We bury subsea power cables for grid owners and build our own field equipment.
We need a tracked subsea trencher that buries laid cables with water jets, driven from our ship.

1. Volume and cost: two machines a year, at no more than €4 million each to build.
2. Site: 500 m of seawater, on sand and soft clay.
3. Supply: 1,600 hp installed, fed at 3,300 V three-phase through our 60 mm armoured umbilical.
4. Launch: 35 t at most, ready to launch. The ship lifts at one point, with 2 g dynamic load and 10° of side lead. The machine must turn itself to a heading while it hangs.
5. Deck space: 17 m long, 8 m wide and 6.5 m high, everything stowed.
6. Trench: cut to at least 4.5 m below the tracks, and leave the cable with 3 m of cover.
7. Cables: usually up to 450 mm across; one contract has a 630 mm bundle. None may be bent tighter than 3 m radius or pressed down with more than 5 kN.
8. Travel: 650 m/h on the level and a 15° climb with the tools raised. Mean ground pressure in water must not exceed 20 kPa.
9. Misuse: pilots will sometimes turn on the spot with the tool in the soil. It must survive that.
10. Guidance: find the cable ahead of the machine and report its offset and depth.
11. Faults: if the signal is lost, the machine stops and holds its tools where they are. Controls and tool movements must work with the jets off.
12. Service: jets, track soles and other wearing parts are changed on deck with hand tools.

**Design reasoning**

## What the soil and the ship ask

At 35 t in air the machine weighs about 298 kN in water, if I count it all as steel. A 15° climb takes 298 × sin 15° = 77 kN before rolling resistance. At 500 m the sea presses with 51 bar. The hardest load on the tool is a pivot turn with it buried. I estimate 43 kN sideways on one blade at the tracks' peak torque, and size for 52 kN, acting 3.5 m from the root.

## Wide tracks for soft ground

Each track has 29 links on the ground, with shoes 1,540 by 196 mm. That gives 17.5 m² in all and 17 kPa, once their 35 mm grousers have sunk in. Shoes 1,000 mm long would give 26 kPa and fail.

A 160 cm³ motor at 250 bar, through 60:1, gives 38 kN m before losses. I rate it at 30. On a sprocket of 361 mm pitch radius that is 83 kN a side, or 166 kN together, against the 77 kN of the climb. At 34°/s the 11 teeth of 203.2 mm pitch make 760 m/h.

Drives, chain, rollers and idlers are bought. The sprocket is plasma-cut from 38 mm wear steel; its bolt holes are drilled, and only its pilot bore is milled. The 164 shoes per machine are routed from PA6. At 328 a year, a mould for a part 1.5 m long would not pay. Each shoe is held by shoulder screws that bottom on the link, so creep in the nylon can't loosen them.

## Getting five metres of blade in and out

A mast that lifts upright blades straight out is the simple answer. But 5.3 m of blade under 1.4 m of head already passes the 6.5 m height limit. So the blades lie back over the stern on a carrier, which swings down 65° about a low hinge. The blades then stand upright, with their tips 5.1 m below the soles.

Two cylinders of 140 mm bore and 80 mm rod pull with 259 kN each. Their shortest lever, at the bottom, is 0.615 m, which gives about 318 kN m. The tool is about 6.4 t with its centre some 2.5 m behind the hinge, so it needs roughly 160 kN m; both figures are estimates. The cylinders' pull puts 518 kN / (4 × 5,000 mm²) = 26 MPa of shear in the two 80 mm pins.

## Two blades that part for the cable

Blades fixed far enough apart for the 630 mm bundle would cut 896 mm wide on every job. Closed, mine cut 560 mm, which suits cables up to 200 mm; a 450 mm cable needs them partly opened. Each slides 168 mm outward along a chromed cross rail, so the gap grows from 300 to 636 mm.

Each head also tilts about that rail. A tilt cylinder fixed to the carrier would be dragged askew as the head slides, so it rides on a carriage that slides with the head. The carriage's jaws grip a bridge beam 479 mm above the rail. The rated 100 kN m becomes 209 kN there, or 14 MPa on two acetal pads of 76 by 100 mm. At a friction of 0.1, rail and jaws resist sliding with 42 kN. The spacing cylinder pulls 52 kN. Shims under the pads take up wear. Screws in the pads' faces would lie against the bridge, which would have to come off with the depressor at each change. So each pad is screwed on from behind its jaw. With the heads slid out and the blade slung by its eyes, the pad is drawn out upward.

A blade is seven 316 tubes, joined by strips 12.7 mm thick. The tubes end at steps, so the jets are spread over the depth and the section is deepest at the root. There the side load gives 52 kN × 3.5 m / 1,130 cm³ = 161 MPa. That leaves a modest margin in annealed 316, which yields near 205 MPa.

## Water and power

Two 500 kW pumps and a 190 kW hydraulic unit make 1,190 kW, or 1,600 hp. One large pump would need about 220 A in a single circuit; two take 110 A each and balance the machine. Each pump delivers 900 m³/h at 15 bar into a common DN350 manifold, through its own non-return valve. The manifold wall sees 1.5 MPa × 356 / (2 × 6.35) = 42 MPa.

I allow 3 bar of losses, so water leaves the nozzles at √(2 × 1.2 MPa / 1,025) = 48 m/s. A blade has 26 forward nozzles of 14 mm and 12 inward jets of 10 mm, all screwed in. The pumps' 8 mm strainers stop what would block them. The wetted pipework is 316, because rust scale would end up in the jets.

Two hoses arch from manifold to blades. They must be over 6 m long, as the lowered carrier takes 5.8 m, and their loops set the machine's height at about 5.8 m.

## Leading the cable down gently

Letting the cable sink by itself gives no control of cover, so a hinged arm with a curved shoe follows the blades. The shoe's rollers lie on a 3.26 m radius. A 450 mm cable rests on them, 9 mm clear of the side skirts.

The cylinder's pressing side opens at 28 bar. That is 32 kN on a lever of about 0.43 m, or 2.3 kN at the cable, 6.1 m away. With the arm's weight in water I estimate 4 kN. The shoe is aluminium to keep that weight down.

## Frame, lift and corrosion

The frame is S355 plate and box section, cut, sawn and welded. Castings would need patterns for two machines a year. Only working faces are machined after welding, such as drive seats, pivot bores, jaws and bridge seats. Large boxes have 40 mm drains, through which they are coated and hosed out.

The left side rack is welded from aluminium. That costs more, but it weighs 0.18 t where steel would weigh 0.52 t. It leans the machine about half a degree more to the right on its wire. The right rack carries the umbilical guide. A pull of 20 kN at the guide's mouth, 1.6 m above the rack's middle, puts about 32 kN m / 205 cm³ = 156 MPa in the two ribs at the rear leg. Aluminium keeps only some 100 MPa beside its welds, so this rack is steel.

The lifting eye stands on a column above a cross beam, set 270 mm back to lie near the estimated centre of mass. Two thrusters at opposite corners turn the machine on its wire. Painted steel, aluminium and stainless are bolted together, so 27 anodes protect them.

## Finding the cable, and failing safe

Two coil sets sit on a frame hinged at the bow. Lowered, it holds them ahead of the tracks, but makes the machine 17.3 m long; so it folds upright on deck. The frame is phenolic laminate, because metal near the coils would disturb their field. Only its foot is aluminium; the metal near the coils is just 316 fasteners and sleeves.

The umbilical enters through a flared guide and is held by an armour clamp. Pumps, hydraulic unit and transformer have separate circuits, so oil and controls run without the jets. If the signal is lost, a watchdog cuts the valve supply: holding valves lock the cylinders and spring brakes close on the tracks.

Most oil-filled units are compensated to sea pressure. The dry electronics pod's aluminium wall is thinnest beside its seals, at 15 mm, and sees 5.1 MPa × 254 / (2 × 15) = 43 MPa there. Its lid and base each have two O-rings.

## Order of assembly and service

The welded chassis takes manifold and pumps first, then the complete tracks, bolted and dowelled to the legs. Deck equipment and side racks follow. The carrier is pinned on, the heads are hung on their carriages, and the rail is threaded through all of them. Bridge, blades, depressor and tracker come last. Blades, shoe and arm unbolt at flanges.

## Check against the brief

The further saving in mass and the other changes asked for below are not yet in the model that follows, and must be before its release.

1. Cost: not costed; the parts list has to be priced against the €4 million first. Cut plate, sawn stock, routed shoes and bought drives serve it; boring bosses after welding works against it.
2. 500 m: to be pressure-tested. Jetting in sand and clay: to be tested.
3. Supply: met for power, 1,190 kW at 3,300 V, if the umbilical has four separate circuits: has yours? The clamp takes the 60 mm umbilical, but the guide's ribs bend at a radius of only 330 mm. Armoured cable usually needs ten diameters or more, here 600 mm, so the ribs must be redrawn to your umbilical's least radius: what is it? Whether the armour and fibres stand the new bend is to be tested.
4. Mass: missed slightly. I estimate 34.6 t without oil and hoses. The tank's oil adds 0.2 t, and the two water hoses, 12 m at some 22 kg/m, nearly 0.3 t. That makes 35.1 t before the smaller hoses and the rest of the oil. An aluminium right rack would save up to 0.3 t more, but it needs stronger ribs, beam and guide post for the umbilical's 20 kN. These, and whether all hoses and oil then fit within 35 t, have to be worked out. The eye, at an estimated 230 MPa, needs a proof load. Turning on the wire is to be tested.
5. Deck: met, at about 15.1 by 7.1 by 5.8 m. The umbilical guide sets the width; the tracks measure 6.9 m.
6. Trench: met, 5.1 m, or 4.7 m with the 630 mm bundle. Cover: with the cable leaving level, the shoe holds its top 4.2 m down for a 450 mm cable and 3.8 m for the bundle; whether a stiff cable follows it is to be tested.
7. Cables: a 450 mm cable passes with the blades opened, with 53 mm a side between the heads. The bundle isn't shown to pass: it has only 3 mm a side between the blades, which the tolerances of blades and bundle can use up. The blades must part further, on longer spacing cylinders, rail and bridge, with the carrier's ears set further apart. The bundle also rides on the skirts' blunt lips, not the rollers, so the shoe needs wider rollers to spare its sheath. The controller stops the carrier at 56°, before the heads touch it. The shoe's radius is met, at 3.26 m; the cable's free bend ahead of it and the pressing force are to be tested.
8. Speed: met, 760 m/h. Ground pressure: met, 17 kPa. Climb: the drives have the pull; the soil's grip is to be tested.
9. Turning with the tool buried: to be tested. The blade root is the part to watch.
10. Cable finding: to be tested.
11. Faults: provided for, to be tested.
12. Service: met for jets and track shoes, which are screwed on from outside, and for the jaw pads, which come out with the bridge in place. Missed for the pivot bushes, which are pressed in and need a puller. They sit between cheeks, so the carrier or depressor has to come off first: may they wait for an overhaul ashore? Missed too for the cross rail's sleeves, wipers and thrust washers, which come off only with the heads slung and the rail drawn: may these wait as well? Paint on the square-cut plate edges will need touching up.

design.py (build123d, millimetres) builds the pieces and their assembly, and ends with product, the parts list, where each made piece names the folder of its shop programs. Part 1 of 5:

FILE: design.py
"""Tracked subsea jet trencher: 1600 hp, 35 t, 500 m of water. x to its right, y forward from the rear of the tracks, z up."""
import functools
import math
from contextlib import contextmanager

from build123d import *


# Stock plate, threads and clearance holes
T6, T8, T10, T13, T16, T19, T25, T32, T38 = 6.35, 7.94, 9.53, 12.7, 15.88, 19.05, 25.4, 31.75, 38.1
PITCH = {3: 0.5, 8: 1.25, 10: 1.5, 12: 1.75, 16: 2, 20: 2.5, 24: 3}
CLEAR = {3: 3.2, 8: 9, 10: 11, 12: 13.5, 16: 17.5, 20: 22, 24: 25}
HEX = {8: (13, 5.3, 6.8), 10: (16, 6.4, 8.4), 12: (18, 7.5, 10.8), 16: (24, 10, 14.8), 20: (30, 12.5, 18), 24: (36, 15, 21.5)}  # flats, head, nut
BEND_R = 25  # inside radius of all folds
FIT_UP = 0.1  # the fitter dresses each hole to the tube or boss that is welded into it; its root gap is left out
NIPPLE_THREAD, GREASE_HOLE = 10, 6.8  # depth of a grease nipple's thread, and the way under it
SLIP, VENT = 0.5, 12.7  # play of what slides into place; holes that let closed sections flood
DRAIN = 40  # in the floor of every bay of the main boxes; through these they are flow-coated with epoxy, and hosed out on deck

# Pin joints
PIVOT_D, PIVOT_GRIP, BOSS_D, BOSS_L, BUSH_D, BUSH_L, COLLAR = 80, 310, 177.8, 205, 95, 70, 6
BOSS_BORE, HUB_BORE = 88.9, 228.6  # of the tubes that bosses and hubs are turned from
CHEEK_AT = 110 + T25 / 2  # middle of a cheek from the middle of its boss
BIG_PIN, BIG_GRIP, BIG_EYE, BIG_LUG, BIG_LUG_AT = 50, 114, 60, 110, 31 + T25 / 2
SMALL_PIN, SMALL_GRIP, SMALL_EYE, SMALL_LUG, SMALL_LUG_AT = 25, 64, 36, 60, 19 + T13 / 2
PIN_PLAY = {PIVOT_D: 0.2, BIG_PIN: 0.08, SMALL_PIN: 0.08}  # comes off the pin; its chrome gives 0.06 back, so the small ones end as g6
PIN_FLAT, STOP_BAR = {PIVOT_D: 44, BIG_PIN: 27, SMALL_PIN: 14}, 12.7  # a flat on the head lies against a block on the lug

# Tracks
TRACK_X, SHOE_L, SHOE_W, SHOE_BASE, SHOE_H = 2680, 1540, 196, 25, 60
GROUSER_L, GROUSER_W, SHOE_SEAT, SHOE_SOCKET, SHOE_HOLE, SHOE_BOLT_AT = 1200, 150, 40, 31, 20.5, 35
LINK, LINKS, TEETH = 203.2, 82, 11  # 8 inch sealed track chain; its links are two bands
LINK_OUT, LINK_IN, LINK_GAUGE, LINK_W, BUSHING_D, SEAT_PLAY = 45, 55, 130, 40, 60, 1.5
WHEEL_R = LINK / 2 / math.sin(math.pi / TEETH)
TREAD_R = LINK / 2 / math.tan(math.pi / TEETH) - LINK_IN
SPROCKET, IDLER, GROUND_LINKS = (455, 545), (7608, 890), 29
TOOTH_H, TOOTH_R, PRESSURE_ANGLE = 35, 30, 15  # over the line of the pins; a seat wraps its bushing by 117 degrees, as in ISO 606
CHAIN_Z = SHOE_H + LINK_OUT
FRAME_Y, FRAME_BAY, FRAME_W, FRAME_LOW, FRAME_TOP, WEB_AT = 920, 2990, 480, 340, 730, 230
WEB_H = FRAME_TOP - FRAME_LOW - T13 - T19
WEB_Z, FRAME_MID, FRAME_END = FRAME_LOW + T19 + WEB_H / 2, FRAME_Y + FRAME_BAY, FRAME_Y + 2 * FRAME_BAY
ROLLERS, ROLLER_R, ROLLER_SPAN = 10, 75, 5800  # the chain turns up at the two end rollers
ROLLER_Z = CHAIN_Z + LINK_IN + ROLLER_R
DRIVE_SPIGOT, DRIVE_PCD, DRIVE_PORT, HUB_D, HUB_PCD = 280, 345, 102, 330, 395
DRIVE_BOLTS, PILOT_PLAY, DRIVE_SEAT_D = 20, 0.1, 406  # pilots f8 in H8 take the chain's pull; the bolts grip 53 kN m at a friction of 0.15
DRIVE_FACE, GEAR_OIL_Y = WEB_AT - (T32 + T25) / 2, 1620  # the drive's flange from the middle of the track; its compensator
SLIDE_Y, SLIDE_L, SLIDE_POSTS, SLIDE_T = 1300, 4900, (1900, 4000, 6000), 20  # the rail under the top run
ADJUSTER_Y, YOKE_Y, FLANGE_T = 6450, 7150, 30
BLOCK, BLOCK_PLAY, TAKE_UP, RECOIL, CHEEK_LAP = (200, 110), 2, 130, 60, 480  # the idler slides on two blocks; a link is taken out after 105
TOW_Y, GUARD_H = (1650, 5550), 280
DOWEL, DOWEL_AT = (20, 50), (0, 220)  # one in each leg flange

# Legs and chassis
LEG_Y, LEG_D, LEG_IN, LEG_OUT, LEG_LOW, LEG_KNEE, LEG_HEAD = (2020, 5600), 356, 1465, 1815, 300, 1880, 1060
DECK_Z, BEAM, BEAM_WALL, BEAM_X, NOSE_Y = 2628, 355.6, 12.7, 1270, 7250
BEAM_LOW, CROSS_HALF = DECK_Z - BEAM, BEAM_X - BEAM / 2
CROSS_Y, CROSS_W, CROSS_WEB, CROSS_BOLT = (2950, 4000, 5400, 6450), 400, 135, 174
DECK_Y, DECK_L, FRONT_DECK = 4260, 1340, (1600, 520)
COLUMN_WEB, BEAM_DIAPHRAGMS = (BEAM - BEAM_WALL) / 2, (248, 560)  # the second cross beam has its webs and diaphragms under the column's walls
COLUMN_W, COLUMN_TOP, FUNNEL_SIDES, FUNNEL_THROAT, FUNNEL_MOUTH, RIM, FUNNEL_TOP = 508, 4020, 8, 290, 665, 101.6, 4735
FUNNEL_H = FUNNEL_TOP - RIM - COLUMN_TOP - T38
LIFT_HOLE, EYE_GUSSETS = (-270, 280), {140: -200, 280: -120}  # set back, over the centre of mass; height and place of its side gussets
SHELF_Z, SHELF_X, SHELF_L, TOP_PACK_AT, STAND_TOP = 2830, 1320, 830, 55, 3400
RACK_X, RACK_W, RACK_H, RACK_Z, RACK_Y, RACK_FLOOR = 2290, 152.4, 254, 2334, 2400, 1590
POST_Y, POST_TOP, POST_W, POST_D = 2200, 3300, 127, 203.2
GUIDE, GUIDE_TILT, GUIDE_RIBS, WIRE = (2630, POST_Y, 3275), 21, 8, 12.7
GUIDE_THROAT, GUIDE_BEND, GUIDE_RIB = 125, 330, [(20, 8), (245, 70), (400, 0)]  # a rib: straight lengths, each with the bend after it
THRUSTER_TURN = -45  # both thrust square to the diagonal, to turn the machine on its lift wire
THRUSTER_X, THRUSTER_Z, THRUSTER_D, MAST_TOP = 1700, 3800, 560, 3450
PAD, PAD_BOLTS = 160, 120
LAMP_X, LAMP_TOE = 980, 8  # the rear lamps shine on the swords, between the legs and the carrier's hoses
BOOM_X, BOOM_Z, BOOM_L, BOOM_D = 260, 1170, 900, 88.9

# Water: ASME B16.9 butt-weld fittings, flanges drilled to EN 1092 PN16
DN80, DN150, DN200, DN350, PIPE_WALL, JET_BAR = 88.9, 168.3, 219.1, 355.6, 6.35, 15  # at the pumps; the nozzles get 12
FLANGE = {DN80: (200, 160, 8, 16), DN150: (285, 240, 8, 20), DN200: (340, 295, 12, 20)}  # outside, bolt circle, number and thread of the bolts
BAND_X, BAND_W, BAND_T = (80, 520, 1150), 25, 3.04
TEE_RUN, OUTLET, ELBOW_R = 279, {DN150: 238, DN200: 248}, {DN150: 229, DN200: 305}
MANIFOLD_Y, MANIFOLD_Z, RISER_X, RISER_L, RISER_LEAN, REDUCER_L, SHORT_R = 3900, 1480, 380, 360, 17, 330, 203
STAY_X, STAY_BOLT, GASKET_STOCK = 600, (650, CROSS_Y[1] - 120), 2.5  # gaskets are squeezed by a fifth
PUMP_X, PUMP_Z, GASKET = RISER_X + 2 * TEE_RUN, MANIFOLD_Z + OUTLET[DN200] + ELBOW_R[DN200], 2
CHECK_Y, CHECK_L, STUD_L, STUD_DEPTH = MANIFOLD_Y + ELBOW_R[DN200] + T25 + GASKET, 89, 170, 27  # a non-return valve at each pump, EN 558 series 16
PUMP_Y = CHECK_Y + CHECK_L + GASKET
INLET_L, SPOOL_L, SWIVEL_L, COUPLING_L, HOSE_D = 350, 60, 130, 270, 215

# Carrier, in its own frame: y through the box, z along it from the pivot
PIVOT, CARRIER_LEAN, CARRIER_RANGE, FOOT_X = (2250, 1770), 36, (0, 65), 380
BACK, FRONT, CROTCH, ARM_LOW, ARM_TOP, ARM_HALF = -89, 187, 480, 1338, 1560, 860
LIFT_X, LIFT_AT, LIFT_Z, PRESS_AT = 150, 1020, 3300, 1400
RAIL, RAIL_D, RAIL_PLAY, EAR_X, EAR_D, EAR_L = (1360, 3380), 203, 0.3, 780, 342.9, 150  # the play comes off the rail
BRIDGE_W, BRIDGE_H, BRIDGE_HALF, BRIDGE_Z = 203.2, 152.4, 1040, 3783
SEAT_Z, SEAT_W, SEAT_L = BRIDGE_Z - T19 - T25, 106, 430  # the middle foot passes down between the jaws, with 2.3 a side
SPREAD, SPREAD_AXIS, SPREAD_X = 168, (1310, 3685), 920  # spread, the blades pass a 630 cable

# Swords, in the frame of their root flange: y along it, z into the head
ROOT, ROOT_SLOPE, SWORD_SLOPE, SWORD_X, TILT_RANGE = (-152, 3300), 34, 26, 215, (-20, 6)
MITRE = 90 - ROOT_SLOPE - SWORD_SLOPE
TUBE_D, TUBE_WALL, TUBE_PITCH, TUBES, STEP, TIP = 114.3, 7.938, 135, 7, 906, 5325
ROOT_PITCH, ROOT_ENDS, ROOT_W = TUBE_PITCH / math.cos(math.radians(MITRE)), (-200, 1040), 210
STRIP_W, STRIP_T, NOZZLE_PITCH, NOZZLE_SEAT, OUTLET_L = 88.9, 12.7, 215, 44.5, 190
SIDE_LOAD, SIDE_LOAD_AT = 52000, 3500  # on a buried blade, and how far from its root; a pivot turn at the tracks' peak gives 43 kN
WELD_BOSS_L, BOSS_PROUD, INWARD_JET, SWORD_SHIM = 34, 20, 16, 1.9
HEAD_IN, HEAD_OUT, HEAD_FLOOR, HEAD_R, HUB_OD, SLEEVE_D = 110, 484, 2 * T25 + SWORD_SHIM, 190, 304.8, 240
HEAD_X, HEAD_W = (HEAD_IN + HEAD_OUT) / 2, HEAD_OUT - HEAD_IN
TRUNNION, FEED, RELIEF_VALVE, KNEE = (250, 3750), (520, 3210), (430, 3495), 254
TAIL, TILT_ANCHOR, CARRIAGE_GAP = (1780, 3380), (1960, 4100), 4

# Depressor; the arm's frame has y along it, from the upper flange
DEPRESSOR, DEPRESSOR_TAIL, DEPRESSOR_RANGE = (1360, 4060), (1810, 4130), (-35, 3)
ARM_ROOT, ARM_SLOPE, ARM_L, ARM_W, ARM_H, CROWN_SLOPE, CROWN_L = (-20, 4257), 26, 4600, 254, 228.6, -10, 1250
SHOE_CENTRE, SHOE_HALF, SHOE_ARC = (-5000, 5200), 125, (-38, 15.8)
SHOE_TOP_R, SHOE_HOLE_R, SHOE_SOLE_R, SHOE_ROLLER_R, SHOE_LOW_R, SKIRT_R, SKIRT_FLARE = 3060, 3150, 3205, 3243, 3275, 3360, 85  # a 450 cable lies on the rollers, 9 clear of the skirts
SHOE_HOLES, SHOE_FIRST, SHOE_BAY, SHOE_TUBE = 8, -32.2, 6.55, 101.6
SHOE_INSIDE, ROLLER_END = 2 * (SHOE_HALF - T6), 0.7  # acetal swells in water

# Cable tracker
TOP_Z = 4800
TRACKER, TRACKER_RANGE, TRACKER_TUBE, TRACKER_LOW, TRACKER_BAR, TRACKER_ANCHOR_Y = (7324, 1900), (-90, 0), 76.2, 1750, 4380, 6350

# Electronics pod and oil tank
POD_D, POD_BORE, POD_L, POD_CAP, POD_CAP_D, POD_SPIGOT, POD_PCD = 254, 224, 300, 30, 304.8, 32, 278
BOARD, BOARD_T, BOARD_HOLES, SPACER_L = (150, 110), 1.6, (140, 100), 20
BOARD_HEADERS = [(45, 42), (-45, 42), (-45, -42), (45, -42)]  # valves, supply, telemetry, sensors
LEAK_HEADER, LEAK_PROBE, PROBE_H = (-20, -42), (-20, -85), 5
TANK, TANK_L, SOCKET_L = 508, 1000, 200

UP, DOWN, RIGHT, AHEAD, ASTERN = Vector(0, 0, 1), Vector(0, 0, -1), Vector(1, 0, 0), Vector(0, 1, 0), Vector(0, -1, 0)
SIDES = {1: "right", -1: "left"}
CARRIER_FRAME = Pos(0, *PIVOT) * Rot(CARRIER_LEAN, 0, 0)
ROOT_FRAME = Pos(0, *ROOT) * Rot(-ROOT_SLOPE, 0, 0)
ARM_FRAME = Pos(0, *ARM_ROOT) * Rot(ARM_SLOPE, 0, 0)
CROWN_FRAME = ARM_FRAME * Pos(0, T25, 170) * Rot(CROWN_SLOPE - ARM_SLOPE, 0, 0)
GUIDE_FRAME = Pos(GUIDE) * Rot(0, GUIDE_TILT, 0)

S355, STAINLESS, ALUMINIUM, MARINE_ALUMINIUM, BRONZE = "structural steel S355", "stainless steel 316", "aluminium 6061-T6", "aluminium 5052-H32", "phosphor bronze"
PIN_STEEL = "alloy steel 42CrMo4"
WHITE, BLACK, PALE, DARK, STEEL = "white paint", "black paint", "#ddd5d2 paint", "#5d5752 paint", "stainless steel"


# ---------------------------------------------------------------- geometry that many pieces share
def sin(degrees):
    return math.sin(math.radians(degrees))


def cos(degrees):
    return math.cos(math.radians(degrees))


def tan(degrees):
    return math.tan(math.radians(degrees))


def yz(frame, y, z):
    """A point of a leaning frame, as seen from the side."""
    point = (frame * Pos(0, y, z)).position
    return point.Y, point.Z


def polar(r, angle, about=(0, 0)):
    return about[0] + r * cos(angle), about[1] + r * sin(angle)


def ring_of(pcd, count):
    return [polar(pcd / 2, 360 * (k + 0.5) / count) for k in range(count)]


def grid(xs, ys):
    return [(x, y) for x in xs for y in ys]


def four(w, h, x=0, y=0):
    return grid((x - w / 2, x + w / 2), (y - h / 2, y + h / 2))


def rect(w, h, r=0, x=0, y=0):
    return [(x + i * (w / 2 - r), y + j * (h / 2 - r), r) for i, j in ((1, 1), (-1, 1), (-1, -1), (1, -1))]


def span(x0, x1, y0, y1, r=0):
    return rect(x1 - x0, y1 - y0, r, (x0 + x1) / 2, (y0 + y1) / 2)


def mirrored(half):
    return [*half, *((-c[0], *c[1:]) for c in reversed(half))]


def belt(wheels):
    """The edges of a belt laid anticlockwise round wheels (x, y, r): r = 0 is a sharp corner, r < 0 a hollow."""
    wheels = [(*w, 0)[:3] for w in wheels]
    pairs = list(zip(wheels, wheels[1:] + wheels[:1]))
    normals = [math.degrees(math.atan2(b[1] - a[1], b[0] - a[0]) - math.acos((a[2] - b[2]) / math.dist(a[:2], b[:2]))) for a, b in pairs]
    edges = []
    for (a, b), came, goes in zip(pairs, normals[-1:] + normals, normals):
        if a[2]:
            turn = (goes - came) % 360 - 360 * (a[2] < 0)
            edges.append(Edge.make_three_point_arc(*(polar(a[2], came + turn * f, a) for f in (0, 0.5, 1))))
        edges.append(Edge.make_line(polar(a[2], goes, a), polar(b[2], goes, b)))
    return edges


def outline(corners):
    """A face through corners (x, y), or round arcs (x, y, r) about them."""
    area = sum(a[0] * b[1] - b[0] * a[1] for a, b in zip(corners, [*corners[1:], corners[0]]))
    return Face(Wire(belt(corners if area >= 0 else corners[::-1])))


def beside(path, distance, closed=False):
    """The path moved to its left."""
    points, moved = [Vector(p) for p in path], []
    for k, p in enumerate(points):
        ways = [(b - a).normalized() for a, b, there in ((points[k - 1], p, k > 0), (p, points[(k + 1) % len(points)], k < len(points) - 1)) if there or closed]
        left = UP.cross(ways[0] + ways[-1]) / (1 + ways[0].dot(ways[-1]))
        moved.append(tuple(p + left * distance)[:2])
    return moved


def sheet(t, corners, mode=Mode.ADD):
    """A plate about z = 0."""
    extrude(outline(corners), t / 2, both=True, mode=mode)


def window(corners, plane=Plane.XY, depth=200):
    extrude(plane * outline(corners), depth / 2, both=True, mode=Mode.SUBTRACT)


def bore(d, *points, plane=Plane.XY, depth=200):
    """Round holes through what lies about the plane."""
    with Locations(*(plane.location * Pos(*p) for p in points or [(0, 0)])):
        Cylinder(d / 2, depth, mode=Mode.SUBTRACT)


def round_bar(d, z0, z1, plane=Plane.XY, at=(0, 0), mode=Mode.ADD):
    with Locations(plane.location * Pos(*at, (z0 + z1) / 2)):
        Cylinder(d / 2, abs(z1 - z0), mode=mode)


def block(w, d, z0, z1, r=0, x=0, y=0, mode=Mode.ADD):
    extrude(Plane.XY.offset(z0) * outline(rect(w, d, r, x, y)), z1 - z0, dir=UP, mode=mode)


def turned(profile):
    """A body of revolution about z through (diameter, z)."""
    revolve(Face(Wire.make_polygon([(d / 2, 0, z) for d, z in profile])), Axis.Z)


def folded(path, width, t=T10):
    """A strip folded along its middle line."""
    right, left = beside(path, -t / 2), beside(path, t / 2)
    for k in range(1, len(path) - 1):
        turn = math.copysign(1, (Vector(path[k]) - Vector(path[k - 1])).cross(Vector(path[k + 1]) - Vector(path[k])).Z)
        centre = beside(path, turn * (BEND_R + t / 2))[k]
        right[k], left[k] = (*centre, turn * (BEND_R + t / 2) + t / 2), (*centre, -turn * (BEND_R + t / 2) + t / 2)
    extrude(Face(Wire(belt(right + left[::-1]))), width / 2, both=True)


def vent(*lengths, d=VENT):
    """Flood holes across sawn stock: shut, it would be crushed at depth."""
    bore(d, *grid([0], lengths), plane=Plane.XZ, depth=600)


def drain(section, *lengths):
    """Holes in the floor of a box that lies with its y down."""
    bore(DRAIN, *grid([0], lengths), plane=Plane.XZ.offset(-section["h"] / 2), depth=40)


def tube(d, wall):
    return {"type": "tube", "d": d, "wall": wall}


def box(w, h, wall):
    return {"type": "box", "w": w, "h": h, "wall": wall, "r": round(1.5 * wall)}


def flat(w, h):
    return {"type": "rect", "w": w, "h": h}


def sawn(section, length, start=0, end=0):
    """Stock along z from 0; a mitre moves the cut by its tangent times x."""
    wall, over = section.get("wall", 0), 300 * bool(start or end)
    for inset, mode in ((0, Mode.ADD), (wall, Mode.SUBTRACT))[: 1 + bool(wall)]:
        if "d" in section:
            round_bar(section["d"] - 2 * inset, -over, length + over, mode=mode)
        else:
            block(section["w"] - 2 * inset, section["h"] - 2 * inset, -over, length + over, section.get("r", 0) - inset, mode=mode)
    if over:
        split(bisect_by=Plane((0, 0, 0), z_dir=(-sin(start), 0, cos(start))), keep=Keep.TOP)
        split(bisect_by=Plane((0, 0, length), z_dir=(-sin(end), 0, cos(end))), keep=Keep.BOTTOM)


def aim(at, way, x=None):
    """A place whose z points that way."""
    return Plane(Vector(at), x_dir=x, z_dir=Vector(way)).location


def side(x, y=0, z=0, turn=0):
    """A place for a plate that stands along the machine: its sketch is (y, z)."""
    return Pos(x, y, z) * Rot(turn, 0, 0) * Plane.YZ.location


def across(s, x, y, z):
    """A place for a plate that stands across the machine, on side s: its sketch is (outward, z)."""
    return aim((s * x, y, z), (0, -s, 0), (s, 0, 0))


def level(s, x, y, z):
    """A place for a plate that lies level, on side s: its sketch is (outward, y)."""
    return aim((s * x, y, z), (0, 0, s), (s, 0, 0))


def heading(place, local=UP):
    """A direction of a place, in the machine's frame."""
    return (place * Pos(local)).position - place.position


# ---------------------------------------------------------------- the parts list
PIECES, TAPPED = {}, []


def listed(entry):
    def register(make):
        name = make.__name__.removeprefix("make_")

        @functools.cache
        @functools.wraps(make)
        def piece(*size):
            TAPPED.clear()
            shape, title = make(*size), " ".join([name.replace("_", " ").capitalize(), *map(str, size)])
            PIECES[title] = entry("_".join([name, *map(str, size)]).lower(), *size) | ({"threads": TAPPED[:]} if TAPPED else {})
            shape.label = title
            return shape

        return piece

    return register


def made(material=S355, finish=WHITE):
    return listed(lambda folder, *size: {"folder": folder, "material": material, "finish": finish})


def bought(name, finish=STEEL, kg=None, **words):
    return listed(lambda folder, *size: {"bought": name.format(*size), "finish": finish} | ({"grams": round(1000 * kg)} if kg else {}) | words)


def tapped(d, depth, places):
    """Tapped holes of a bought unit, sunk along -z of each place."""
    with Locations(*places):
        Cylinder(d / 2, depth, align=(Align.CENTER, Align.CENTER, Align.MAX), mode=Mode.SUBTRACT)
    TAPPED.extend({"male": False, "d": d, "pitch": PITCH[d], "from": p.position, "to": (p * Pos(0, 0, -depth)).position} for p in places)


def threaded(d, length, top=0):
    TAPPED.append({"male": True, "d": d, "pitch": PITCH[d], "from": [0, 0, top], "to": [0, 0, top - length]})


def on(place, points):
    return [place * Pos(*p) for p in points]


# ---------------------------------------------------------------- screws, pins and bushes
# Screws and nuts are A4-80, torqued in thread locker; the locker is not among the joins
def hexagon(flats, z0, z1):
    extrude(Plane.XY.offset(z0) * outline([polar(flats / 2 / cos(30), 60 * k) for k in range(6)]), z1 - z0, dir=UP)


def metric(size):
    return [int(v) for v in size[1:].split("x")]


@bought("ISO4017 {}", material=STAINLESS)
def make_bolt(size):
    d, length = metric(size)
    with BuildPart() as part:
        hexagon(HEX[d][0], 0, HEX[d][1])
        round_bar(d, -length, 0)
    return part.part


@bought("ISO4762 {}", material=STAINLESS)
def make_cap_screw(size):
    d, length = metric(size)
    head, key = {3: (5.5, 2.5), 16: (24, 14)}[d]
    with BuildPart() as part:
        round_bar(head, 0, d)
        round_bar(d, -length, 0)
        extrude(Plane.XY.offset(d) * outline([polar(key / 2 / cos(30), 60 * k) for k in range(6)]), 0.55 * d, dir=DOWN, mode=Mode.SUBTRACT)
    return part.part


@bought("hexagon socket shoulder screw {}, M16 thread, ISO 7379", material=STAINLESS)
def make_shoe_bolt(size):
    """Its shoulder is torqued down on the link, so the shoe's creep can't loosen it."""
    d, length = map(int, size.split("x"))
    with BuildPart() as part:
        turned([(0, 14), (30, 14), (30, 0), (d, 0), (d, -length), (16, -length), (16, -length - 22), (0, -length - 22)])
        extrude(Plane.XY.offset(14) * outline([polar(5 / cos(30), 60 * k) for k in range(6)]), 8, dir=DOWN, mode=Mode.SUBTRACT)
    threaded(16, 22, -length)
    return part.part


@bought("ISO4032 {}", material=STAINLESS)
def make_nut(size):
    (d,) = metric(size)
    with BuildPart() as part:
        hexagon(HEX[d][0], 0, HEX[d][2])
        bore(d)
    return part.part


WASHER = (10.5, 30, 2.5)  # bore, outside, thickness


@bought("ISO7093 M10", material=STAINLESS)
def make_washer():
    inside, outside, t = WASHER
    with BuildPart() as part:
        round_bar(outside, 0, t)
        bore(inside)
    return part.part


@bought(f"stud bolt M20 x {STUD_L}, DIN 976", material=STAINLESS)
def make_stud():
    with BuildPart() as part:
        round_bar(20, -STUD_L, 0)
    threaded(20, STUD_L)
    return part.part


@bought(f"ISO2338 {DOWEL[0]}x{DOWEL[1]}", material=STAINLESS)
def make_dowel():
    d, length = DOWEL
    with BuildPart() as part:
        turned([(0, 0), (d - 2, 0), (d, 3), (d, length - 3), (d - 2, length), (0, length)])
    return part.part


@bought("grease nipple M8, DIN 71412", kg=0.005, material=STAINLESS)
def make_grease_nipple():
    with BuildPart() as part:
        hexagon(9, 0, 3)
        turned([(0, -6), (8, -6), (8, 0), (5, 3), (5, 6), (6.5, 8), (4, 10), (0, 10)])
    threaded(8, 6)
    return part.part


PINS = {PIVOT_D: (PIVOT_GRIP, 101.6, 12, 16), BIG_PIN: (BIG_GRIP, 63.5, 8, 12), SMALL_PIN: (SMALL_GRIP, 34.925, 6, 8)}  # grip, head, its height, end screw


@made(PIN_STEEL, "chrome")
def make_pin(d):
    (grip, head, high, screw), shank = PINS[d], d - PIN_PLAY[d]
    with BuildPart() as part:
        turned([(0, high), (head - 2, high), (head, high - 1), (head, 0), (shank, 0), (shank, 1 - grip), (shank - 2, -grip), (screw, -grip), (screw, 3 * screw - grip), (0, 3.3 * screw - grip)])
        block(head, head, 0, high, x=PIN_FLAT[d] + head / 2, mode=Mode.SUBTRACT)
    return part.part


@made()
def make_pin_stop():
    with BuildPart() as part:
        sawn(flat(STOP_BAR, STOP_BAR), 3 * STOP_BAR)
    return part.part


@made(ALUMINIUM, BLACK)
def make_tracker_pin_stop():
    with BuildPart() as part:
        sawn(flat(STOP_BAR, STOP_BAR), 3 * STOP_BAR)
    return part.part


@made(STAINLESS, STEEL)
def make_keeper(d):
    with BuildPart() as part:
        round_bar(round(PINS[d][1]), -T6 / 2, T6 / 2)
        bore(CLEAR[PINS[d][3]])
    return part.part


def grease_way(outside, inside):
    """A nipple's thread, and its way into the room between two bushes."""
    for d, floor in ((8, outside / 2 - NIPPLE_THREAD), (GREASE_HOLE, inside / 2 - 2)):
        round_bar(d, floor, outside, Plane.YZ, mode=Mode.SUBTRACT)


@made()
def make_pivot_boss():
    end, seat, through = BOSS_L / 2, BOSS_L / 2 - BUSH_L - 2, BOSS_BORE
    with BuildPart() as part:
        turned([(BOSS_D, end), (BUSH_D + 2, end), (BUSH_D, end - 1), (BUSH_D, seat), (through, seat), (through, -seat), (BUSH_D, -seat), (BUSH_D, 1 - end), (BUSH_D + 2, -end), (BOSS_D, -end)])
        grease_way(BOSS_D, through)
    return part.part


@made(BRONZE, "bronze")
def make_pivot_bush():
    inside, outside = PIVOT_D, BUSH_D + 0.1
    with BuildPart() as part:
        turned([(inside + 2, COLLAR), (127, COLLAR), (127, 0), (outside, 0), (outside, 2 - BUSH_L), (outside - 2, -BUSH_L), (inside, -BUSH_L), (inside, COLLAR - 1)])
    return part.part


@made()
def make_pivot_ring():
    inside = PIVOT_D
    with BuildPart() as part:
        turned([(inside, 0), (BOSS_D, 0), (BOSS_D, T19 - 3), (BOSS_D - 6, T19), (inside + 2, T19), (inside, T19 - 1)])
    return part.part


@made()
def make_big_lug():
    with BuildPart() as part:
        sheet(T25, [(-BIG_LUG, -BIG_LUG), (BIG_LUG, -BIG_LUG), (0, 0, 65)])
        bore(BIG_PIN)
    return part.part


def small_lug():
    sheet(T13, [(-36, -SMALL_LUG), (36, -SMALL_LUG), (0, 0, 32)])
    bore(SMALL_PIN)


@made()
def make_small_lug():
    with BuildPart() as part:
        small_lug()
    return part.part


@made()
def make_mount_pad():
    with BuildPart() as part:
        sheet(T16, rect(PAD, PAD, 10))
        bore(10, *four(PAD_BOLTS, PAD_BOLTS))
    return part.part


# Anodes: 14 small and 13 large ones give 20 A, where paint, chains and flooded boxes draw about 14. They hold all that is
# bolted together at -1 V, so that neither steel nor aluminium wastes beside stainless
ANODE_ALLOY, ANODE_HOLES, BLOCK_ANODE_HOLES, STRAP_T = "aluminium-zinc-indium anode alloy", [(0, -92), (0, 92)], [(0, -275), (0, 275)], 8


@bought("Al-Zn-In sacrificial anode 3 kg, bolt-on", "aluminium", 3, material=ANODE_ALLOY)
def make_anode():
    with BuildPart() as part:
        block(90, 230, 0, 10, 10)
        block(80, 130, 10, 55, 15)
        bore(CLEAR[10], *ANODE_HOLES)
    return part.part


@bought("Al-Zn-In sacrificial anode 12 kg, bolt-on", "aluminium", 12, material=ANODE_ALLOY)
def make_block_anode():
    with BuildPart() as part:
        block(50, 600, 0, STRAP_T, 10)
        block(120, 480, 0, 75, 20)
        bore(CLEAR[12], *BLOCK_ANODE_HOLES)
    return part.part


# ---------------------------------------------------------------- cylinders, with spherical eyes and stroke transducers
# Port reliefs keep each to its drive's peak, and to no more than it pulls with at 250 bar. The depressor's cylinder has
# that only for lifting: it presses with 28 bar at most, 14 kN m, so the shoe gives way to a cable that rises with 4 kN
CYLINDERS = {  # bore, rod, closed length, stroke, pin
    "lift": (140, 80, 1880, 1030, BIG_PIN), "tilt": (140, 70, 695, 200, BIG_PIN), "depressor": (120, 63, 775, 315, BIG_PIN),
    "spacing": (63, 36, SPREAD_X - (HEAD_IN - CARRIAGE_GAP + SMALL_LUG) - SPREAD, SPREAD, SMALL_PIN), "tracker": (40, 25, 780, 440, SMALL_PIN),
}


def cylinder_eye(pin, neck):
    width = {BIG_PIN: BIG_EYE, SMALL_PIN: SMALL_EYE}[pin]
    round_bar(2.2 * pin, -width / 2, width / 2, Plane.YZ)
    block(width, 1.4 * pin, 0, neck)
    bore(pin, plane=Plane.YZ)


def port_block(kind):
    """Height of the holding-valve block's face from the barrel's axis, and its middle along it."""
    d, _, _, _, pin = CYLINDERS[kind]
    return 0.6 * d + pin, 2.8 * pin


def make_barrel(kind):
    d, rod, _, stroke, pin = CYLINDERS[kind]
    floor, face = 2.6 * pin, port_block(kind)
    top = floor + stroke + 1.2 * pin
    with BuildPart() as part:
        cylinder_eye(pin, 1.8 * pin)
        turned([(0, 1.7 * pin), (1.2 * d - 10, 1.7 * pin), (1.2 * d, 1.7 * pin + 5), (1.2 * d, top + 1.2 * pin), (rod + 0.2, top + 1.2 * pin), (rod + 0.2, top), (d, top), (d, floor), (0, floor)])
        block(1.6 * pin, face[0] - 0.54 * d, face[1] - pin, face[1] + pin, y=(face[0] + 0.54 * d) / 2)
    return part.part


def make_rod(kind):
    d, rod, closed, _, pin = CYLINDERS[kind]
    end = closed - 2.6 * pin
    with BuildPart() as part:
        cylinder_eye(pin, 1.8 * pin)
        round_bar(rod, 1.7 * pin, end)
        round_bar(d - 0.2, end - 1.2 * pin, end)
    return part.part


def cylinder_part(finish):
    def entry(folder, kind):
        d, rod, _, stroke, _ = CYLINDERS[kind]
        extra = ", pressure transducers, 28 bar relief on the pressing side" * (kind == "depressor")
        return {"bought": f"subsea hydraulic cylinder {d}/{rod} x {stroke}, 250 bar, with holding valves and stroke transducer{extra}", "finish": finish, "material": "alloy steel 42CrMo4"}
    return listed(entry)


make_barrel, make_rod = cylinder_part("#6a5590 paint")(make_barrel), cylinder_part("chrome")(make_rod)


# ---------------------------------------------------------------- tracks
CHAIN_WHEELS = [*((FRAME_MID + s * GROUND_LINKS * LINK / 2, CHAIN_Z) for s in (-1, 1)), (*IDLER, WHEEL_R), (*SPROCKET, WHEEL_R)]
TOP_SLOPE = math.degrees(math.atan2(IDLER[1] - SPROCKET[1], IDLER[0] - SPROCKET[0]))
SLIDE_FRAME = Pos(0, *SPROCKET) * Rot(TOP_SLOPE, 0, 0) * Pos(0, SLIDE_Y - SPROCKET[0], WHEEL_R - LINK_IN)  # on the top of the slide strip
SHOE_BOLTS, ROLLER_BOLTS = four(LINK_GAUGE, 2 * SHOE_BOLT_AT), four(390, 110)
ROLLER_Y = [FRAME_MID + ROLLER_SPAN * (k / (ROLLERS - 1) - 0.5) for k in range(ROLLERS)]
LEG_BOLTS, ADJUSTER_BOLTS = grid((-228, 228), [85 * (k - 2.5) for k in range(6)]), four(130, 130)
SOLE_DRAINS = grid((-170, 170), (-1280, -560, 200, 1380))  # between the rollers
FRAME_ANODES = grid([150], (100, 900))  # on each top plate
SLIDE_STARTS, SLIDE_PIECE, STRIP_SCREWS = range(0, SLIDE_L, 700), 694, (150, 544)  # short strips, as polyethylene grows with heat
STRIP_HOLE, SLEEVE_COLLAR = 15, 2
SLIDE_SCREWS = [start + at for start in SLIDE_STARTS for at in STRIP_SCREWS]
SLIDE_BEAM, SLIDE_STRIP, SLIDE_POST, STUB = box(152.4, 76.2, 7.938), flat(170, SLIDE_T), box(254, 127, 6.35), box(BEAM, BEAM, BEAM_WALL)


@functools.cache
def chain_pins():
    """The pins of the chain, one pitch apart, beginning at the rear of the ground run."""
    path, run, pins = Wire(belt(CHAIN_WHEELS)), 0, []
    for _ in range(LINKS):
        pins.append(path.position_at(run / path.length))
        for _ in range(5):
            run += LINK - (path.position_at(min(run / path.length, 1)) - pins[-1]).length
    return [(p.X, p.Y) for p in pins]


def link_places():
    """The shoe face of each link, with z outward."""
    pins = [Vector(0, *p) for p in chain_pins()]
    return [aim((a + b) / 2, (b - a).cross(RIGHT), RIGHT) * Pos(0, 0, LINK_OUT) for a, b in zip(pins, pins[1:] + pins[:1])]


TRACK_CHAIN, LINK_SEAT = f"sealed track chain, {LINK} pitch, {LINKS} links", (110, 36)  # length and depth of a link's bolt seat


def link_seats():
    return [place for link in link_places() for place in on(link, grid((-LINK_GAUGE / 2, LINK_GAUGE / 2), [0]))]


@bought(TRACK_CHAIN, "grey paint", 1.1, material="alloy steel 42CrMo4")
def make_link_seat():
    """The part of a link that the shoe is bolted to. It comes with the chain, forged in one with its link."""
    with BuildPart() as part:
        block(LINK_W, LINK_SEAT[0], -LINK_SEAT[1], 0)
        tapped(16, 30, on(Location(), grid([0], (-SHOE_BOLT_AT, SHOE_BOLT_AT))))
    return part.part


@bought(TRACK_CHAIN, "grey paint", 510, material="alloy steel 42CrMo4")
def make_track_chain():
    band = Face(*(Wire.make_polygon(beside(chain_pins(), -LINK_OUT, True)), [Wire.make_polygon(beside(chain_pins(), LINK_IN, True))]))
    with BuildPart() as part:
        extrude([Plane.YZ.offset(x) * band for x in (-LINK_GAUGE / 2, LINK_GAUGE / 2)], LINK_W / 2, both=True)
        with Locations(*on(Plane.YZ.location, chain_pins())):
            Cylinder(BUSHING_D / 2, LINK_GAUGE)
        with Locations(*link_seats()):
            Box(LINK_W + 2, LINK_SEAT[0], 2 * LINK_SEAT[1], mode=Mode.SUBTRACT)
    return part.part


@made("PA6", "black plastic")
def make_track_shoe():
    """Cast nylon: 35 t on the ground run bends it with 15 MPa at the bolts, a third of what it bears when wet."""
    rise = SHOE_H - SHOE_BASE
    with BuildPart() as part:
        block(SHOE_L, SHOE_W, 0, SHOE_BASE)
        extrude(Plane.XZ * outline(mirrored([(GROUSER_L / 2, SHOE_BASE), (GROUSER_L / 2 - rise, SHOE_H)])), GROUSER_W / 2, both=True)
        with Locations(*on(Pos(0, 0, SHOE_H), SHOE_BOLTS)):
            CounterBoreHole(SHOE_HOLE / 2, SHOE_SOCKET / 2, SHOE_H - SHOE_SEAT)
    return part.part


SPROCKET_CLAMPS, DRIVE_CLAMPS = ring_of(520, 4), [polar(232, 90 * k) for k in range(4)]  # holes that hold them on the mill


@made("wear steel 450 HB", "grey paint")
def make_sprocket():
    """Straight flanks between round seats and tips. At the rated pull the slack strand need hold under 1 kN; the tips stay 8 clear of the shoes."""
    half, seat_at, seat_r = 180 / TEETH, WHEEL_R + SEAT_PLAY - 0.05, BUSHING_D / 2 + SEAT_PLAY
    high = WHEEL_R * cos(half) + TOOTH_H - TOOTH_R
    wide = seat_at * sin(half) - (seat_r + TOOTH_R + (high - seat_at * cos(half)) * sin(PRESSURE_ANGLE)) / cos(PRESSURE_ANGLE)
    tip_at, tip = math.hypot(high, wide), math.degrees(math.atan2(wide, high))
    tooth = [(seat_at, 0, -seat_r), (tip_at, half - tip, TOOTH_R), (tip_at, half + tip, TOOTH_R)]
    with BuildPart() as part:
        sheet(T38, [(*polar(at, 2 * half * k + angle), r) for k in range(TEETH) for at, angle, r in tooth])
        bore(HUB_D)
        bore(CLEAR[20], *ring_of(HUB_PCD, DRIVE_BOLTS))
        bore(CLEAR[8], *SPROCKET_CLAMPS)
    return part.part


# No face seal holds more than 1 bar at depth: the gear case has a compensator of its own, motor case and brake drain to the compensated
# tank, and each roller and idler has a diaphragm under the vented caps of its axle
TRAVEL_DRIVE = "subsea travel drive: 160 cm3 piston motor with case drain, oil-filled planetary gearbox 60:1 with compensation port, taper roller hub, face seals, disc brake, speed pickup"
GEAR_PORT = (125, -110)  # one above and one below, led through the fixed spindle; the lower is plugged


@bought(TRAVEL_DRIVE, "grey paint", 170)
def make_drive_case():
    with BuildPart() as part:
        turned([(0, -290), (170, -290), (200, -270), (200, -50), (DRIVE_SPIGOT - PILOT_PLAY, -40), (DRIVE_SPIGOT - PILOT_PLAY, 0), (400, 0), (400, 32), (300, 40), (300, 95), (200, 95), (200, 300), (0, 300)])
        block(208, 2 * DRIVE_PORT, -280, -200, 18)
        round_bar(30, -GEAR_PORT[0], GEAR_PORT[0], Plane.XZ, (0, GEAR_PORT[1]))
        tapped(20, 28, on(Rot(180, 0, 0), ring_of(DRIVE_PCD, DRIVE_BOLTS)))
    return part.part


@bought(TRAVEL_DRIVE, "grey paint", 150)
def make_drive_hub():
    face, pilot = DRIVE_FACE - T38 / 2, HUB_D - PILOT_PLAY
    with BuildPart() as part:
        turned([(200.2, 95.2), (HUB_D, 95.2), (HUB_D, face - 32), (450, face - 32), (450, face), (pilot, face), (pilot, 390), (HUB_D - 30, 405), (0, 405), (0, 300.2), (200.2, 300.2)])
        tapped(20, 32, on(Pos(0, 0, face), ring_of(HUB_PCD, DRIVE_BOLTS)))
    return part.part


@bought("spring-loaded gear-oil compensator, 2.7 litres at 0.7 bar, with level rod", WHITE, 7)
def make_gear_compensator():
    with BuildPart() as part:
        feet(PAD, PAD, four(PAD_BOLTS, PAD_BOLTS), 10)
        turned([(0, 15), (130, 15), (130, 130), (145, 130), (145, 150), (130, 150), (130, 270), (12, 270), (12, 300), (0, 300)])
        glands("gear compensator")
    return part.part


def vented_caps(d, at):
    """On both ends of an axle along x; the sea presses on the oil through a diaphragm behind them."""
    for s in SIDES:
        round_bar(d, s * (at - 15), s * (at + 12), Plane.YZ)
        round_bar(8, s * at, s * (at + 12), Plane.YZ, mode=Mode.SUBTRACT)


TRACK_ROLLER = "subsea double-flange track roller, oil-filled and pressure-compensated by a diaphragm in its axle, with face seals"


@bought(TRACK_ROLLER, WHITE, 14)
def make_roller_axle():
    top = FRAME_LOW - ROLLER_Z
    with BuildPart() as part:
        round_bar(50, -FRAME_W / 2, FRAME_W / 2, Plane.YZ)
        vented_caps(62, FRAME_W / 2)
        for x in (-195, 195):
            extrude(Plane.YZ.offset(x) * outline([(0, 0, 36), (34, top - 25), (78, top - 25), (78, top), (-78, top), (-78, top - 25), (-34, top - 25)]), 30, both=True)
        bore(CLEAR[16], *ROLLER_BOLTS, plane=Plane.XY.offset(top), depth=52)
    return part.part


@bought(TRACK_ROLLER, WHITE, 24)
def make_roller_shell():
    half = [(50.2, 164.5), (100, 164.5), (100, 115), (190, 108), (190, 92), (2 * ROLLER_R, 88)]
    with BuildPart() as part:
        turned([*half, *((d, -z) for d, z in reversed(half))])
    return part.part


@made()
def make_frame_sole():
    with BuildPart() as part:
        sheet(T19, rect(FRAME_W, FRAME_BAY))
        bore(16, *((x, y + at - FRAME_MID + FRAME_BAY / 2) for at in ROLLER_Y if at < FRAME_MID for x, y in ROLLER_BOLTS))
        bore(DRAIN, *SOLE_DRAINS)
    return part.part


@made()
def make_frame_top():
    with BuildPart() as part:
        sheet(T13, rect(FRAME_W, FRAME_BAY))
        bore(12, *((x + u, y + v) for x, y in FRAME_ANODES for u, v in BLOCK_ANODE_HOLES))
    return part.part


@made()
def make_frame_web():
    with BuildPart() as part:
        sheet(T10, rect(FRAME_BAY, WEB_H))
        bore(160, *grid((210, 690, 1170), [0]))
    return part.part


@made()
def make_frame_bulkhead():
    with BuildPart() as part:
        sheet(T10, rect(2 * (WEB_AT - T10), WEB_H))
        bore(180)
    return part.part


@made()
def make_drive_plate():
    """Its seat is bored, and faced on both sides, after welding."""
    reach, top = FRAME_Y - SPROCKET[0], FRAME_TOP - SPROCKET[1]
    with BuildPart() as part:
        sheet(T32, [(0, 0, 255), (reach, FRAME_LOW - SPROCKET[1]), (reach, top), (reach + 260, top), (reach + 260, top + 15), (reach, top + 60)])
        bore(20, (reach, top))
        bore(DRIVE_SPIGOT)
        for s in SIDES:
            round_bar(DRIVE_SEAT_D, s * T25 / 2, s * T32, mode=Mode.SUBTRACT)
        bore(CLEAR[20], *ring_of(DRIVE_PCD, DRIVE_BOLTS))
        bore(CLEAR[8], *DRIVE_CLAMPS)
    return part.part


@made()
def make_drive_horn():
    """Two of them carry the chain's pull, which is 200 off the drive plate, into the frame."""
    face = T32 - WEB_AT
    with BuildPart() as part:
        sheet(T19, [(face, 575), (-110, 575), (-40, 680), (-40, 820), (120, FRAME_Y), (face, FRAME_Y)])
    return part.part


GUARD_PATH = [(0, 240), (-320, 240), (-320, 1420), (0, 1420)]


@made()
def make_motor_guard():
    with BuildPart() as part:
        folded(GUARD_PATH, GUARD_H, T6)
        for k in range(7):
            window(rect(540, 18, 8, 1050, 34 * (k - 3)), Plane.YZ.offset(GUARD_PATH[1][0]), 20)
    return part.part


@made()
def make_idler_cheek():
    """Lapped onto a web, between sole and top. The idler's block slides in its fork."""
    (y, z), low, high, half = IDLER, FRAME_LOW + T19, FRAME_TOP - T13, BLOCK[1] / 2 + BLOCK_PLAY / 2
    root, tip, heel = y - BLOCK[0] / 2 - RECOIL - 10, y + BLOCK[0] / 2 + TAKE_UP, FRAME_END + 10
    fork = [(tip, z - half - 5), (tip - 15, z - half), (root + 10, z - half + 10, -10), (root + 10, z + half - 10, -10), (tip - 15, z + half), (tip, z + half + 5)]
    with BuildPart() as part:
        sheet(T25, [(FRAME_END - CHEEK_LAP, low), (heel + 100, low), (root + 100, z - 230), (tip, z - 130), *fork, (tip, z + 130), (root + 60, z + 210), (root - 150, z + 210), (heel, high), (FRAME_END - CHEEK_LAP, high)])
    return part.part


TRACK_IDLER = "subsea track idler for 203.2 pitch, hardened tread, oil-filled and pressure-compensated by a diaphragm in its axle, with face seals, slide blocks and yoke"


@bought(TRACK_IDLER, "grey paint", 70)
def make_idler_yoke():
    inside, back, (long, high) = WEB_AT - BLOCK_PLAY, YOKE_Y - IDLER[0], BLOCK
    with BuildPart() as part:
        round_bar(80, -inside, inside, Plane.YZ)
        block(2 * inside - 80, FLANGE_T + 10, -100, 100, y=back + FLANGE_T / 2 + 5)
        for s in SIDES:
            block(T25 + 2 * BLOCK_PLAY + 10, long, -high / 2, high / 2, x=s * (inside + T25 / 2 + BLOCK_PLAY + 5))
            block(100, long, -high / 2 - 30, high / 2 + 30, x=s * (inside - 50))
            block(40, -back, -70, 70, x=s * (inside - 60), y=back / 2)
        vented_caps(80, inside + T25 + 2 * BLOCK_PLAY + 10)
        tapped(20, 34, on(aim((0, back, 0), ASTERN, RIGHT), ADJUSTER_BOLTS))
    return part.part


@bought(TRACK_IDLER, "grey paint", 130)
def make_idler_wheel():
    tread, hub = 2 * TREAD_R - 0.1, WEB_AT - BLOCK_PLAY - 100.5
    half = [(80.2, hub), (170, hub), (190, 30), (tread - 70, 30), (tread - 50, 82), (tread, 82), (tread, 44), (tread + 44, 40)]
    with BuildPart() as part:
        turned([*half, *((d, -z) for d, z in reversed(half))])
    return part.part

@made()
def make_adjuster_plate():
    with BuildPart() as part:
        sheet(T38, span(-FRAME_W / 2, FRAME_W / 2, FRAME_TOP - IDLER[1], 110, 10))
        bore(CLEAR[20], *ADJUSTER_BOLTS)
    return part.part


@made()
def make_adjuster_gusset():
    with BuildPart() as part:
        sheet(T16, [(0, 0), (0, 250), (-20, 250), (-260, 20), (-260, 0)])
    return part.part


@bought(f"grease track adjuster, {TAKE_UP} of take-up, with recoil spring, 170 kN", "#2a6fb5 paint", 120)
def make_track_adjuster():
    length = YOKE_Y - ADJUSTER_Y
    with BuildPart() as part:
        turned([(0, 0), (240, 0), (240, 420), (110, 430), (110, 520), (70, 520), (70, length), (0, length)])
        block(190, 190, 0, FLANGE_T, 15)
        block(190, 190, length - FLANGE_T, length, 15)
        tapped(20, 28, on(Rot(180, 0, 0), ADJUSTER_BOLTS))
        bore(CLEAR[20], *ADJUSTER_BOLTS, plane=Plane.XY.offset(length))
    return part.part


@made()
def make_slide_post(number):
    y, z = yz(SLIDE_FRAME, 0, -SLIDE_T - SLIDE_BEAM["h"])
    with BuildPart() as part:
        sawn(SLIDE_POST, z + (SLIDE_POSTS[number - 1] - y) * tan(TOP_SLOPE) - FRAME_TOP, end=TOP_SLOPE)
        vent(25)
    return part.part


@made()
def make_slide_beam():
    with BuildPart() as part:
        sawn(SLIDE_BEAM, SLIDE_L)
        bore(8, *grid([0], SLIDE_SCREWS), plane=Plane.XZ.offset(SLIDE_BEAM["h"] / 2), depth=30)
    return part.part


@made("HDPE", "black plastic")
def make_slide_strip():
    with BuildPart() as part:
        sawn(SLIDE_STRIP, SLIDE_PIECE)
        bore(STRIP_HOLE, *grid([0], STRIP_SCREWS), plane=Plane.XZ)
    return part.part


@made(STAINLESS, STEEL)
def make_strip_sleeve():
    """The screw clamps this, and the strip can grow under its collar."""
    inside, outside = CLEAR[8], STRIP_HOLE - 2
    with BuildPart() as part:
        turned([(inside, -SLIDE_T), (outside, -SLIDE_T), (outside, 0), (25.4, 0), (25.4, SLEEVE_COLLAR), (inside, SLEEVE_COLLAR)])
    return part.part


@made()
def make_tow_cone():
    with BuildPart() as part:
        turned([(88.9, 0), (342.9, 0), (342.9, 15), (130, 130), (88.9, 130)])
    return part.part


@made()
def make_frame_rib():
    with BuildPart() as part:
        sheet(T13, [(0, -WEB_H / 2), (10, -WEB_H / 2), (70, -100), (70, 100), (10, WEB_H / 2), (0, WEB_H / 2)])
        bore(30, (32, 0))
    return part.part


@made()
def make_stub():
    with BuildPart() as part:
        sawn(STUB, TRACK_X - WEB_AT - LEG_OUT - 2 * T25)
        vent(300, d=DRAIN)
    return part.part


@made()
def make_leg_flange():
    """Clamped to its mate while both are welded on, with the track frame set up at both legs; the pair is then drilled and reamed as one."""
    with BuildPart() as part:
        sheet(T25, rect(536, 510, 20))
        bore(CLEAR[24], *LEG_BOLTS)
        bore(DOWEL[0], DOWEL_AT)
        bore(200)
    return part.part


# ---------------------------------------------------------------- legs and chassis
LEG_TOP = DECK_Z - T13
LEG_INSIDE = [(LEG_IN, LEG_LOW), (LEG_IN, LEG_KNEE), (LEG_HEAD, BEAM_LOW - 10), (LEG_HEAD, LEG_TOP)]
LEG_WALL_PATH = beside(LEG_INSIDE, -10)
LEG_ANODES, LASHING, CLEAT_Z = [(1520, 1830), (1520, 1000)], (1350, 2490), (800, 1560)
RACK_BOLTS, RACK_BOLT_Z = grid((-90, 90), (-110, 0, 110)), RACK_Z - 140
HOSE_GUIDE, HOSE_HOLES = (1690, 64, (780, 2200)), {-42: 92, 52: 58}  # where on the rear legs; places and sizes of its holes
PACK_FEET, JUNCTION_FEET, COMPENSATOR_FEET, JUNCTION_X = four(300, 660), four(130, 300), four(120, 700), 1700
PUMP_BOLTS = four(140, 2 * CROSS_BOLT)
SIDE_BEAM, COLUMN, RIM_BOX, MAST = box(BEAM, BEAM, BEAM_WALL), box(COLUMN_W, BEAM, 12.7), box(RIM, RIM, 6.35), box(127, 127, 6.35)
BOOM_POST, BOOM = box(152.4, 152.4, 6.35), tube(BOOM_D, 6.35)
DECK_UNITS = {  # where each stands, its feet and their screws
    "power unit": ((-150, 5270), four(1000, 500), 12), "pod": ((950, 4600), four(300, 300), 12), "pod anode": ((1270, 4450), ANODE_HOLES, 10),
    "tank": ((-800, 4600), four(TANK_L + 100, 440), 12), "manifold": ((-1180, 5250), four(200, 400), 12),
    **{f"filter {k + 1}": ((1200, 5000 + 220 * k), four(PAD_BOLTS, PAD_BOLTS), 10) for k in range(2)},
    "transformer": ((500, CROSS_Y[3]), four(420, 420), 12), "gyro": ((50, CROSS_Y[3]), four(PAD_BOLTS, PAD_BOLTS), 10), "multiplexer": ((-450, CROSS_Y[3]), four(560, 200), 12),
}
BEAM_ANODES = (1900, 2750)  # along a side beam, under it
SIDE_DRAINS, NOSE_DRAINS, CROSS_DRAINS = (270, 1400, 2325, 3150), (80, 880), grid((-760, -400, 130, 400, 760), [85])
BOX_Y, BOX_FEET = 3350, four(300, 760)
EARTH, EARTH_BAR, EARTH_L = (BEAM_X + BEAM / 2, 3640, 2480), {"type": "round", "d": 50.8}, 25


@made()
def make_leg_face():
    with BuildPart() as part:
        sheet(T13, [(LEG_OUT, LEG_LOW), (LEG_OUT, LEG_TOP), *LEG_INSIDE[::-1]])
        bore(130, (1615, 1420))
        bore(140, (1210, 2492))
        bore(30, (1520, 1270))
        bore(10, *((x + u, z + v) for x, z in LEG_ANODES for u, v in ANODE_HOLES))
        bore(12, *((LASHING[0], LASHING[1] + v) for _, v in ANODE_HOLES))
    return part.part


@made()
def make_leg_outer_wall():
    with BuildPart() as part:
        sheet(T16, span(T13 - LEG_D / 2, LEG_D / 2 - T13, LEG_LOW, LEG_TOP))
        bore(16, *((y, z + RACK_BOLT_Z) for y, z in RACK_BOLTS))
    return part.part


@made()
def make_leg_inner_wall():
    with BuildPart() as part:
        folded(LEG_WALL_PATH, LEG_D - 2 * T13)
    return part.part


@made()
def make_leg_top():
    with BuildPart() as part:
        sheet(T13, span(LEG_HEAD, LEG_OUT, -LEG_D / 2, LEG_D / 2))
        bore(12, *((JUNCTION_X + x, y) for x, y in JUNCTION_FEET))
    return part.part


@made()
def make_hose_guide():
    with BuildPart() as part:
        sheet(T13, [(-115, 0), (115, 0), (85, 100, 28), (-85, 100, 28)])
        for x, d in HOSE_HOLES.items():
            bore(d, (x, HOSE_GUIDE[1]))
    return part.part


@made()
def make_leg_cleat():
    with BuildPart() as part:
        sheet(T13, rect(190, 130, 10))
        for x in (-45, 45):
            window(rect(36, 84, 12, x))
    return part.part


@made()
def make_side_beam():
    with BuildPart() as part:
        sawn(SIDE_BEAM, LEG_Y[1] - LEG_Y[0] - LEG_D)
        bore(12, *((x, y + at) for at in BEAM_ANODES for x, y in BLOCK_ANODE_HOLES), plane=Plane.XZ.offset(-BEAM / 2), depth=40)
        drain(SIDE_BEAM, *SIDE_DRAINS)
    return part.part


@made()
def make_nose_beam():
    with BuildPart() as part:
        sawn(SIDE_BEAM, NOSE_Y - LEG_Y[1] - LEG_D)
        drain(SIDE_BEAM, *NOSE_DRAINS)
    return part.part


@made()
def make_nose_cap():
    with BuildPart() as part:
        sheet(T10, rect(BEAM - 6, BEAM - 6, 16))
        bore(140)
    return part.part


@made()
def make_cross_web():
    with BuildPart() as part:
        sheet(T16, rect(2 * CROSS_HALF, BEAM - 2 * T25))
        bore(60, *grid((-640, 0, 640), [0]))
    return part.part


@made()
def make_cross_flange():
    with BuildPart() as part:
        sheet(T25, rect(2 * CROSS_HALF, CROSS_W))
        bore(CLEAR[20], *((s * PUMP_X + x, y) for s in SIDES for x, y in PUMP_BOLTS))
        bore(DRAIN, *CROSS_DRAINS)
    return part.part


@made()
def make_column_flange():
    with BuildPart() as part:
        sheet(T25, rect(2 * CROSS_HALF, CROSS_W))
        bore(20, *grid((-STAY_BOLT[0], STAY_BOLT[0]), [STAY_BOLT[1] - CROSS_Y[1]]))
        bore(DRAIN, *CROSS_DRAINS)
    return part.part


@made()
def make_cross_diaphragm():
    with BuildPart() as part:
        sheet(T19, rect(2 * COLUMN_WEB - T16, BEAM - 2 * T25))
        bore(60)
    return part.part


@made()
def make_pivot_cheek():
    lip, web = CROSS_Y[0] - CROSS_W / 2 - 3, CROSS_Y[0] - CROSS_WEB - T16 / 2
    notch = [(lip, BEAM_LOW), (lip, BEAM_LOW + T25 + 1.5), (web, BEAM_LOW + T25 + 1.5), (web, DECK_Z - T25 - 1.5), (lip, DECK_Z - T25 - 1.5), (lip, DECK_Z)]
    with BuildPart() as part:
        sheet(T25, [(*PIVOT, 125), (2720, 2030), (CROSS_Y[0] + 100, BEAM_LOW), *notch, (2400, 2680), (2130, 2850, 55), (2210, 2330)])
        bore(PIVOT_D + 2, PIVOT)
        bore(90, (2560, 2120), (2600, 2420))
        bore(40, (2290, 2020), (2290, 2220), (2290, 2420), (2260, 2620))
    return part.part


def deck_holes(front):
    for (x, y), feet, screw in DECK_UNITS.values():
        if (y > DECK_Y + DECK_L) == front:
            bore(screw, *((x + u, y + v) for u, v in feet))


@made()
def make_deck():
    with BuildPart() as part:
        sheet(T13, span(-BEAM_X - 150, BEAM_X + 150, DECK_Y, DECK_Y + DECK_L, 30))
        deck_holes(front=False)
        bore(140, (680, 4900), (-150, 4400))
    return part.part


@made()
def make_front_deck():
    with BuildPart() as part:
        sheet(T13, rect(*FRONT_DECK, 30, y=CROSS_Y[3]))
        deck_holes(front=True)
    return part.part


@made()
def make_box_seat():
    with BuildPart() as part:
        sheet(T16, rect(380, 840, 20))
        bore(12, *BOX_FEET)
    return part.part


@made(STAINLESS, STEEL)
def make_earth_boss():
    with BuildPart() as part:
        sawn(EARTH_BAR, EARTH_L)
        bore(10)
    return part.part


@made()
def make_compensator_seat():
    with BuildPart() as part:
        sheet(T13, span(-330, 110, -400, 400, 20))
        bore(12, *COMPENSATOR_FEET)
    return part.part


@made()
def make_column():
    with BuildPart() as part:
        sawn(COLUMN, COLUMN_TOP - DECK_Z)
        vent(25)
    return part.part


@made()
def make_column_diaphragm():
    """Backs the lugs of the lift cylinders; it lies against the rear wall."""
    w, d = (COLUMN[size] / 2 - COLUMN["wall"] for size in "wh")
    with BuildPart() as part:
        sheet(T19, span(1 - w, w - 1, -d, d - 2, 8))
        bore(120)
    return part.part


@made()
def make_column_gusset():
    wall = COLUMN_W / 2
    with BuildPart() as part:
        sheet(T25, [(wall, DECK_Z), (640, DECK_Z), (400, 3400), (400, 3700), (530, 3910, 105), (wall, COLUMN_TOP)])
        bore(70, (530, 3920))
    return part.part


@made()
def make_funnel_floor():
    with BuildPart() as part:
        round_bar(850, -T38 / 2, T38 / 2)
        bore(60, *four(220, 90, y=60))
    return part.part


@made()
def make_lift_eye():
    with BuildPart() as part:
        sheet(T38, [(-260, 0), (210, 0), (*LIFT_HOLE, 150)])
        bore(110, LIFT_HOLE)
    return part.part


@made()
def make_lift_cheek():
    with BuildPart() as part:
        round_bar(210, -T19 / 2, T19 / 2)
        bore(110)
    return part.part


@made()
def make_lift_gusset(height):
    """With these, 2 g at 10 degrees of side lead is 230 MPa in the eye."""
    with BuildPart() as part:
        sheet(T25, [(T38 / 2, 0), (190, 0), (190, 20), (T38 / 2 + 20, height), (T38 / 2, height)])
    return part.part


FACET_RISE = FUNNEL_H - T8 * cos(57)
FACET_SLOPE = math.degrees(math.atan2(FACET_RISE, FUNNEL_MOUTH - FUNNEL_THROAT))
FACET_TURN = 180 / FUNNEL_SIDES


@made()
def make_funnel_facet():
    half = lambda apothem: (apothem * sin(FACET_TURN) - T13 / 2) / cos(FACET_TURN)
    with BuildPart() as part:
        sheet(T8, mirrored([(half(FUNNEL_THROAT), 0), (half(FUNNEL_MOUTH), FACET_RISE / sin(FACET_SLOPE))]))
    return part.part
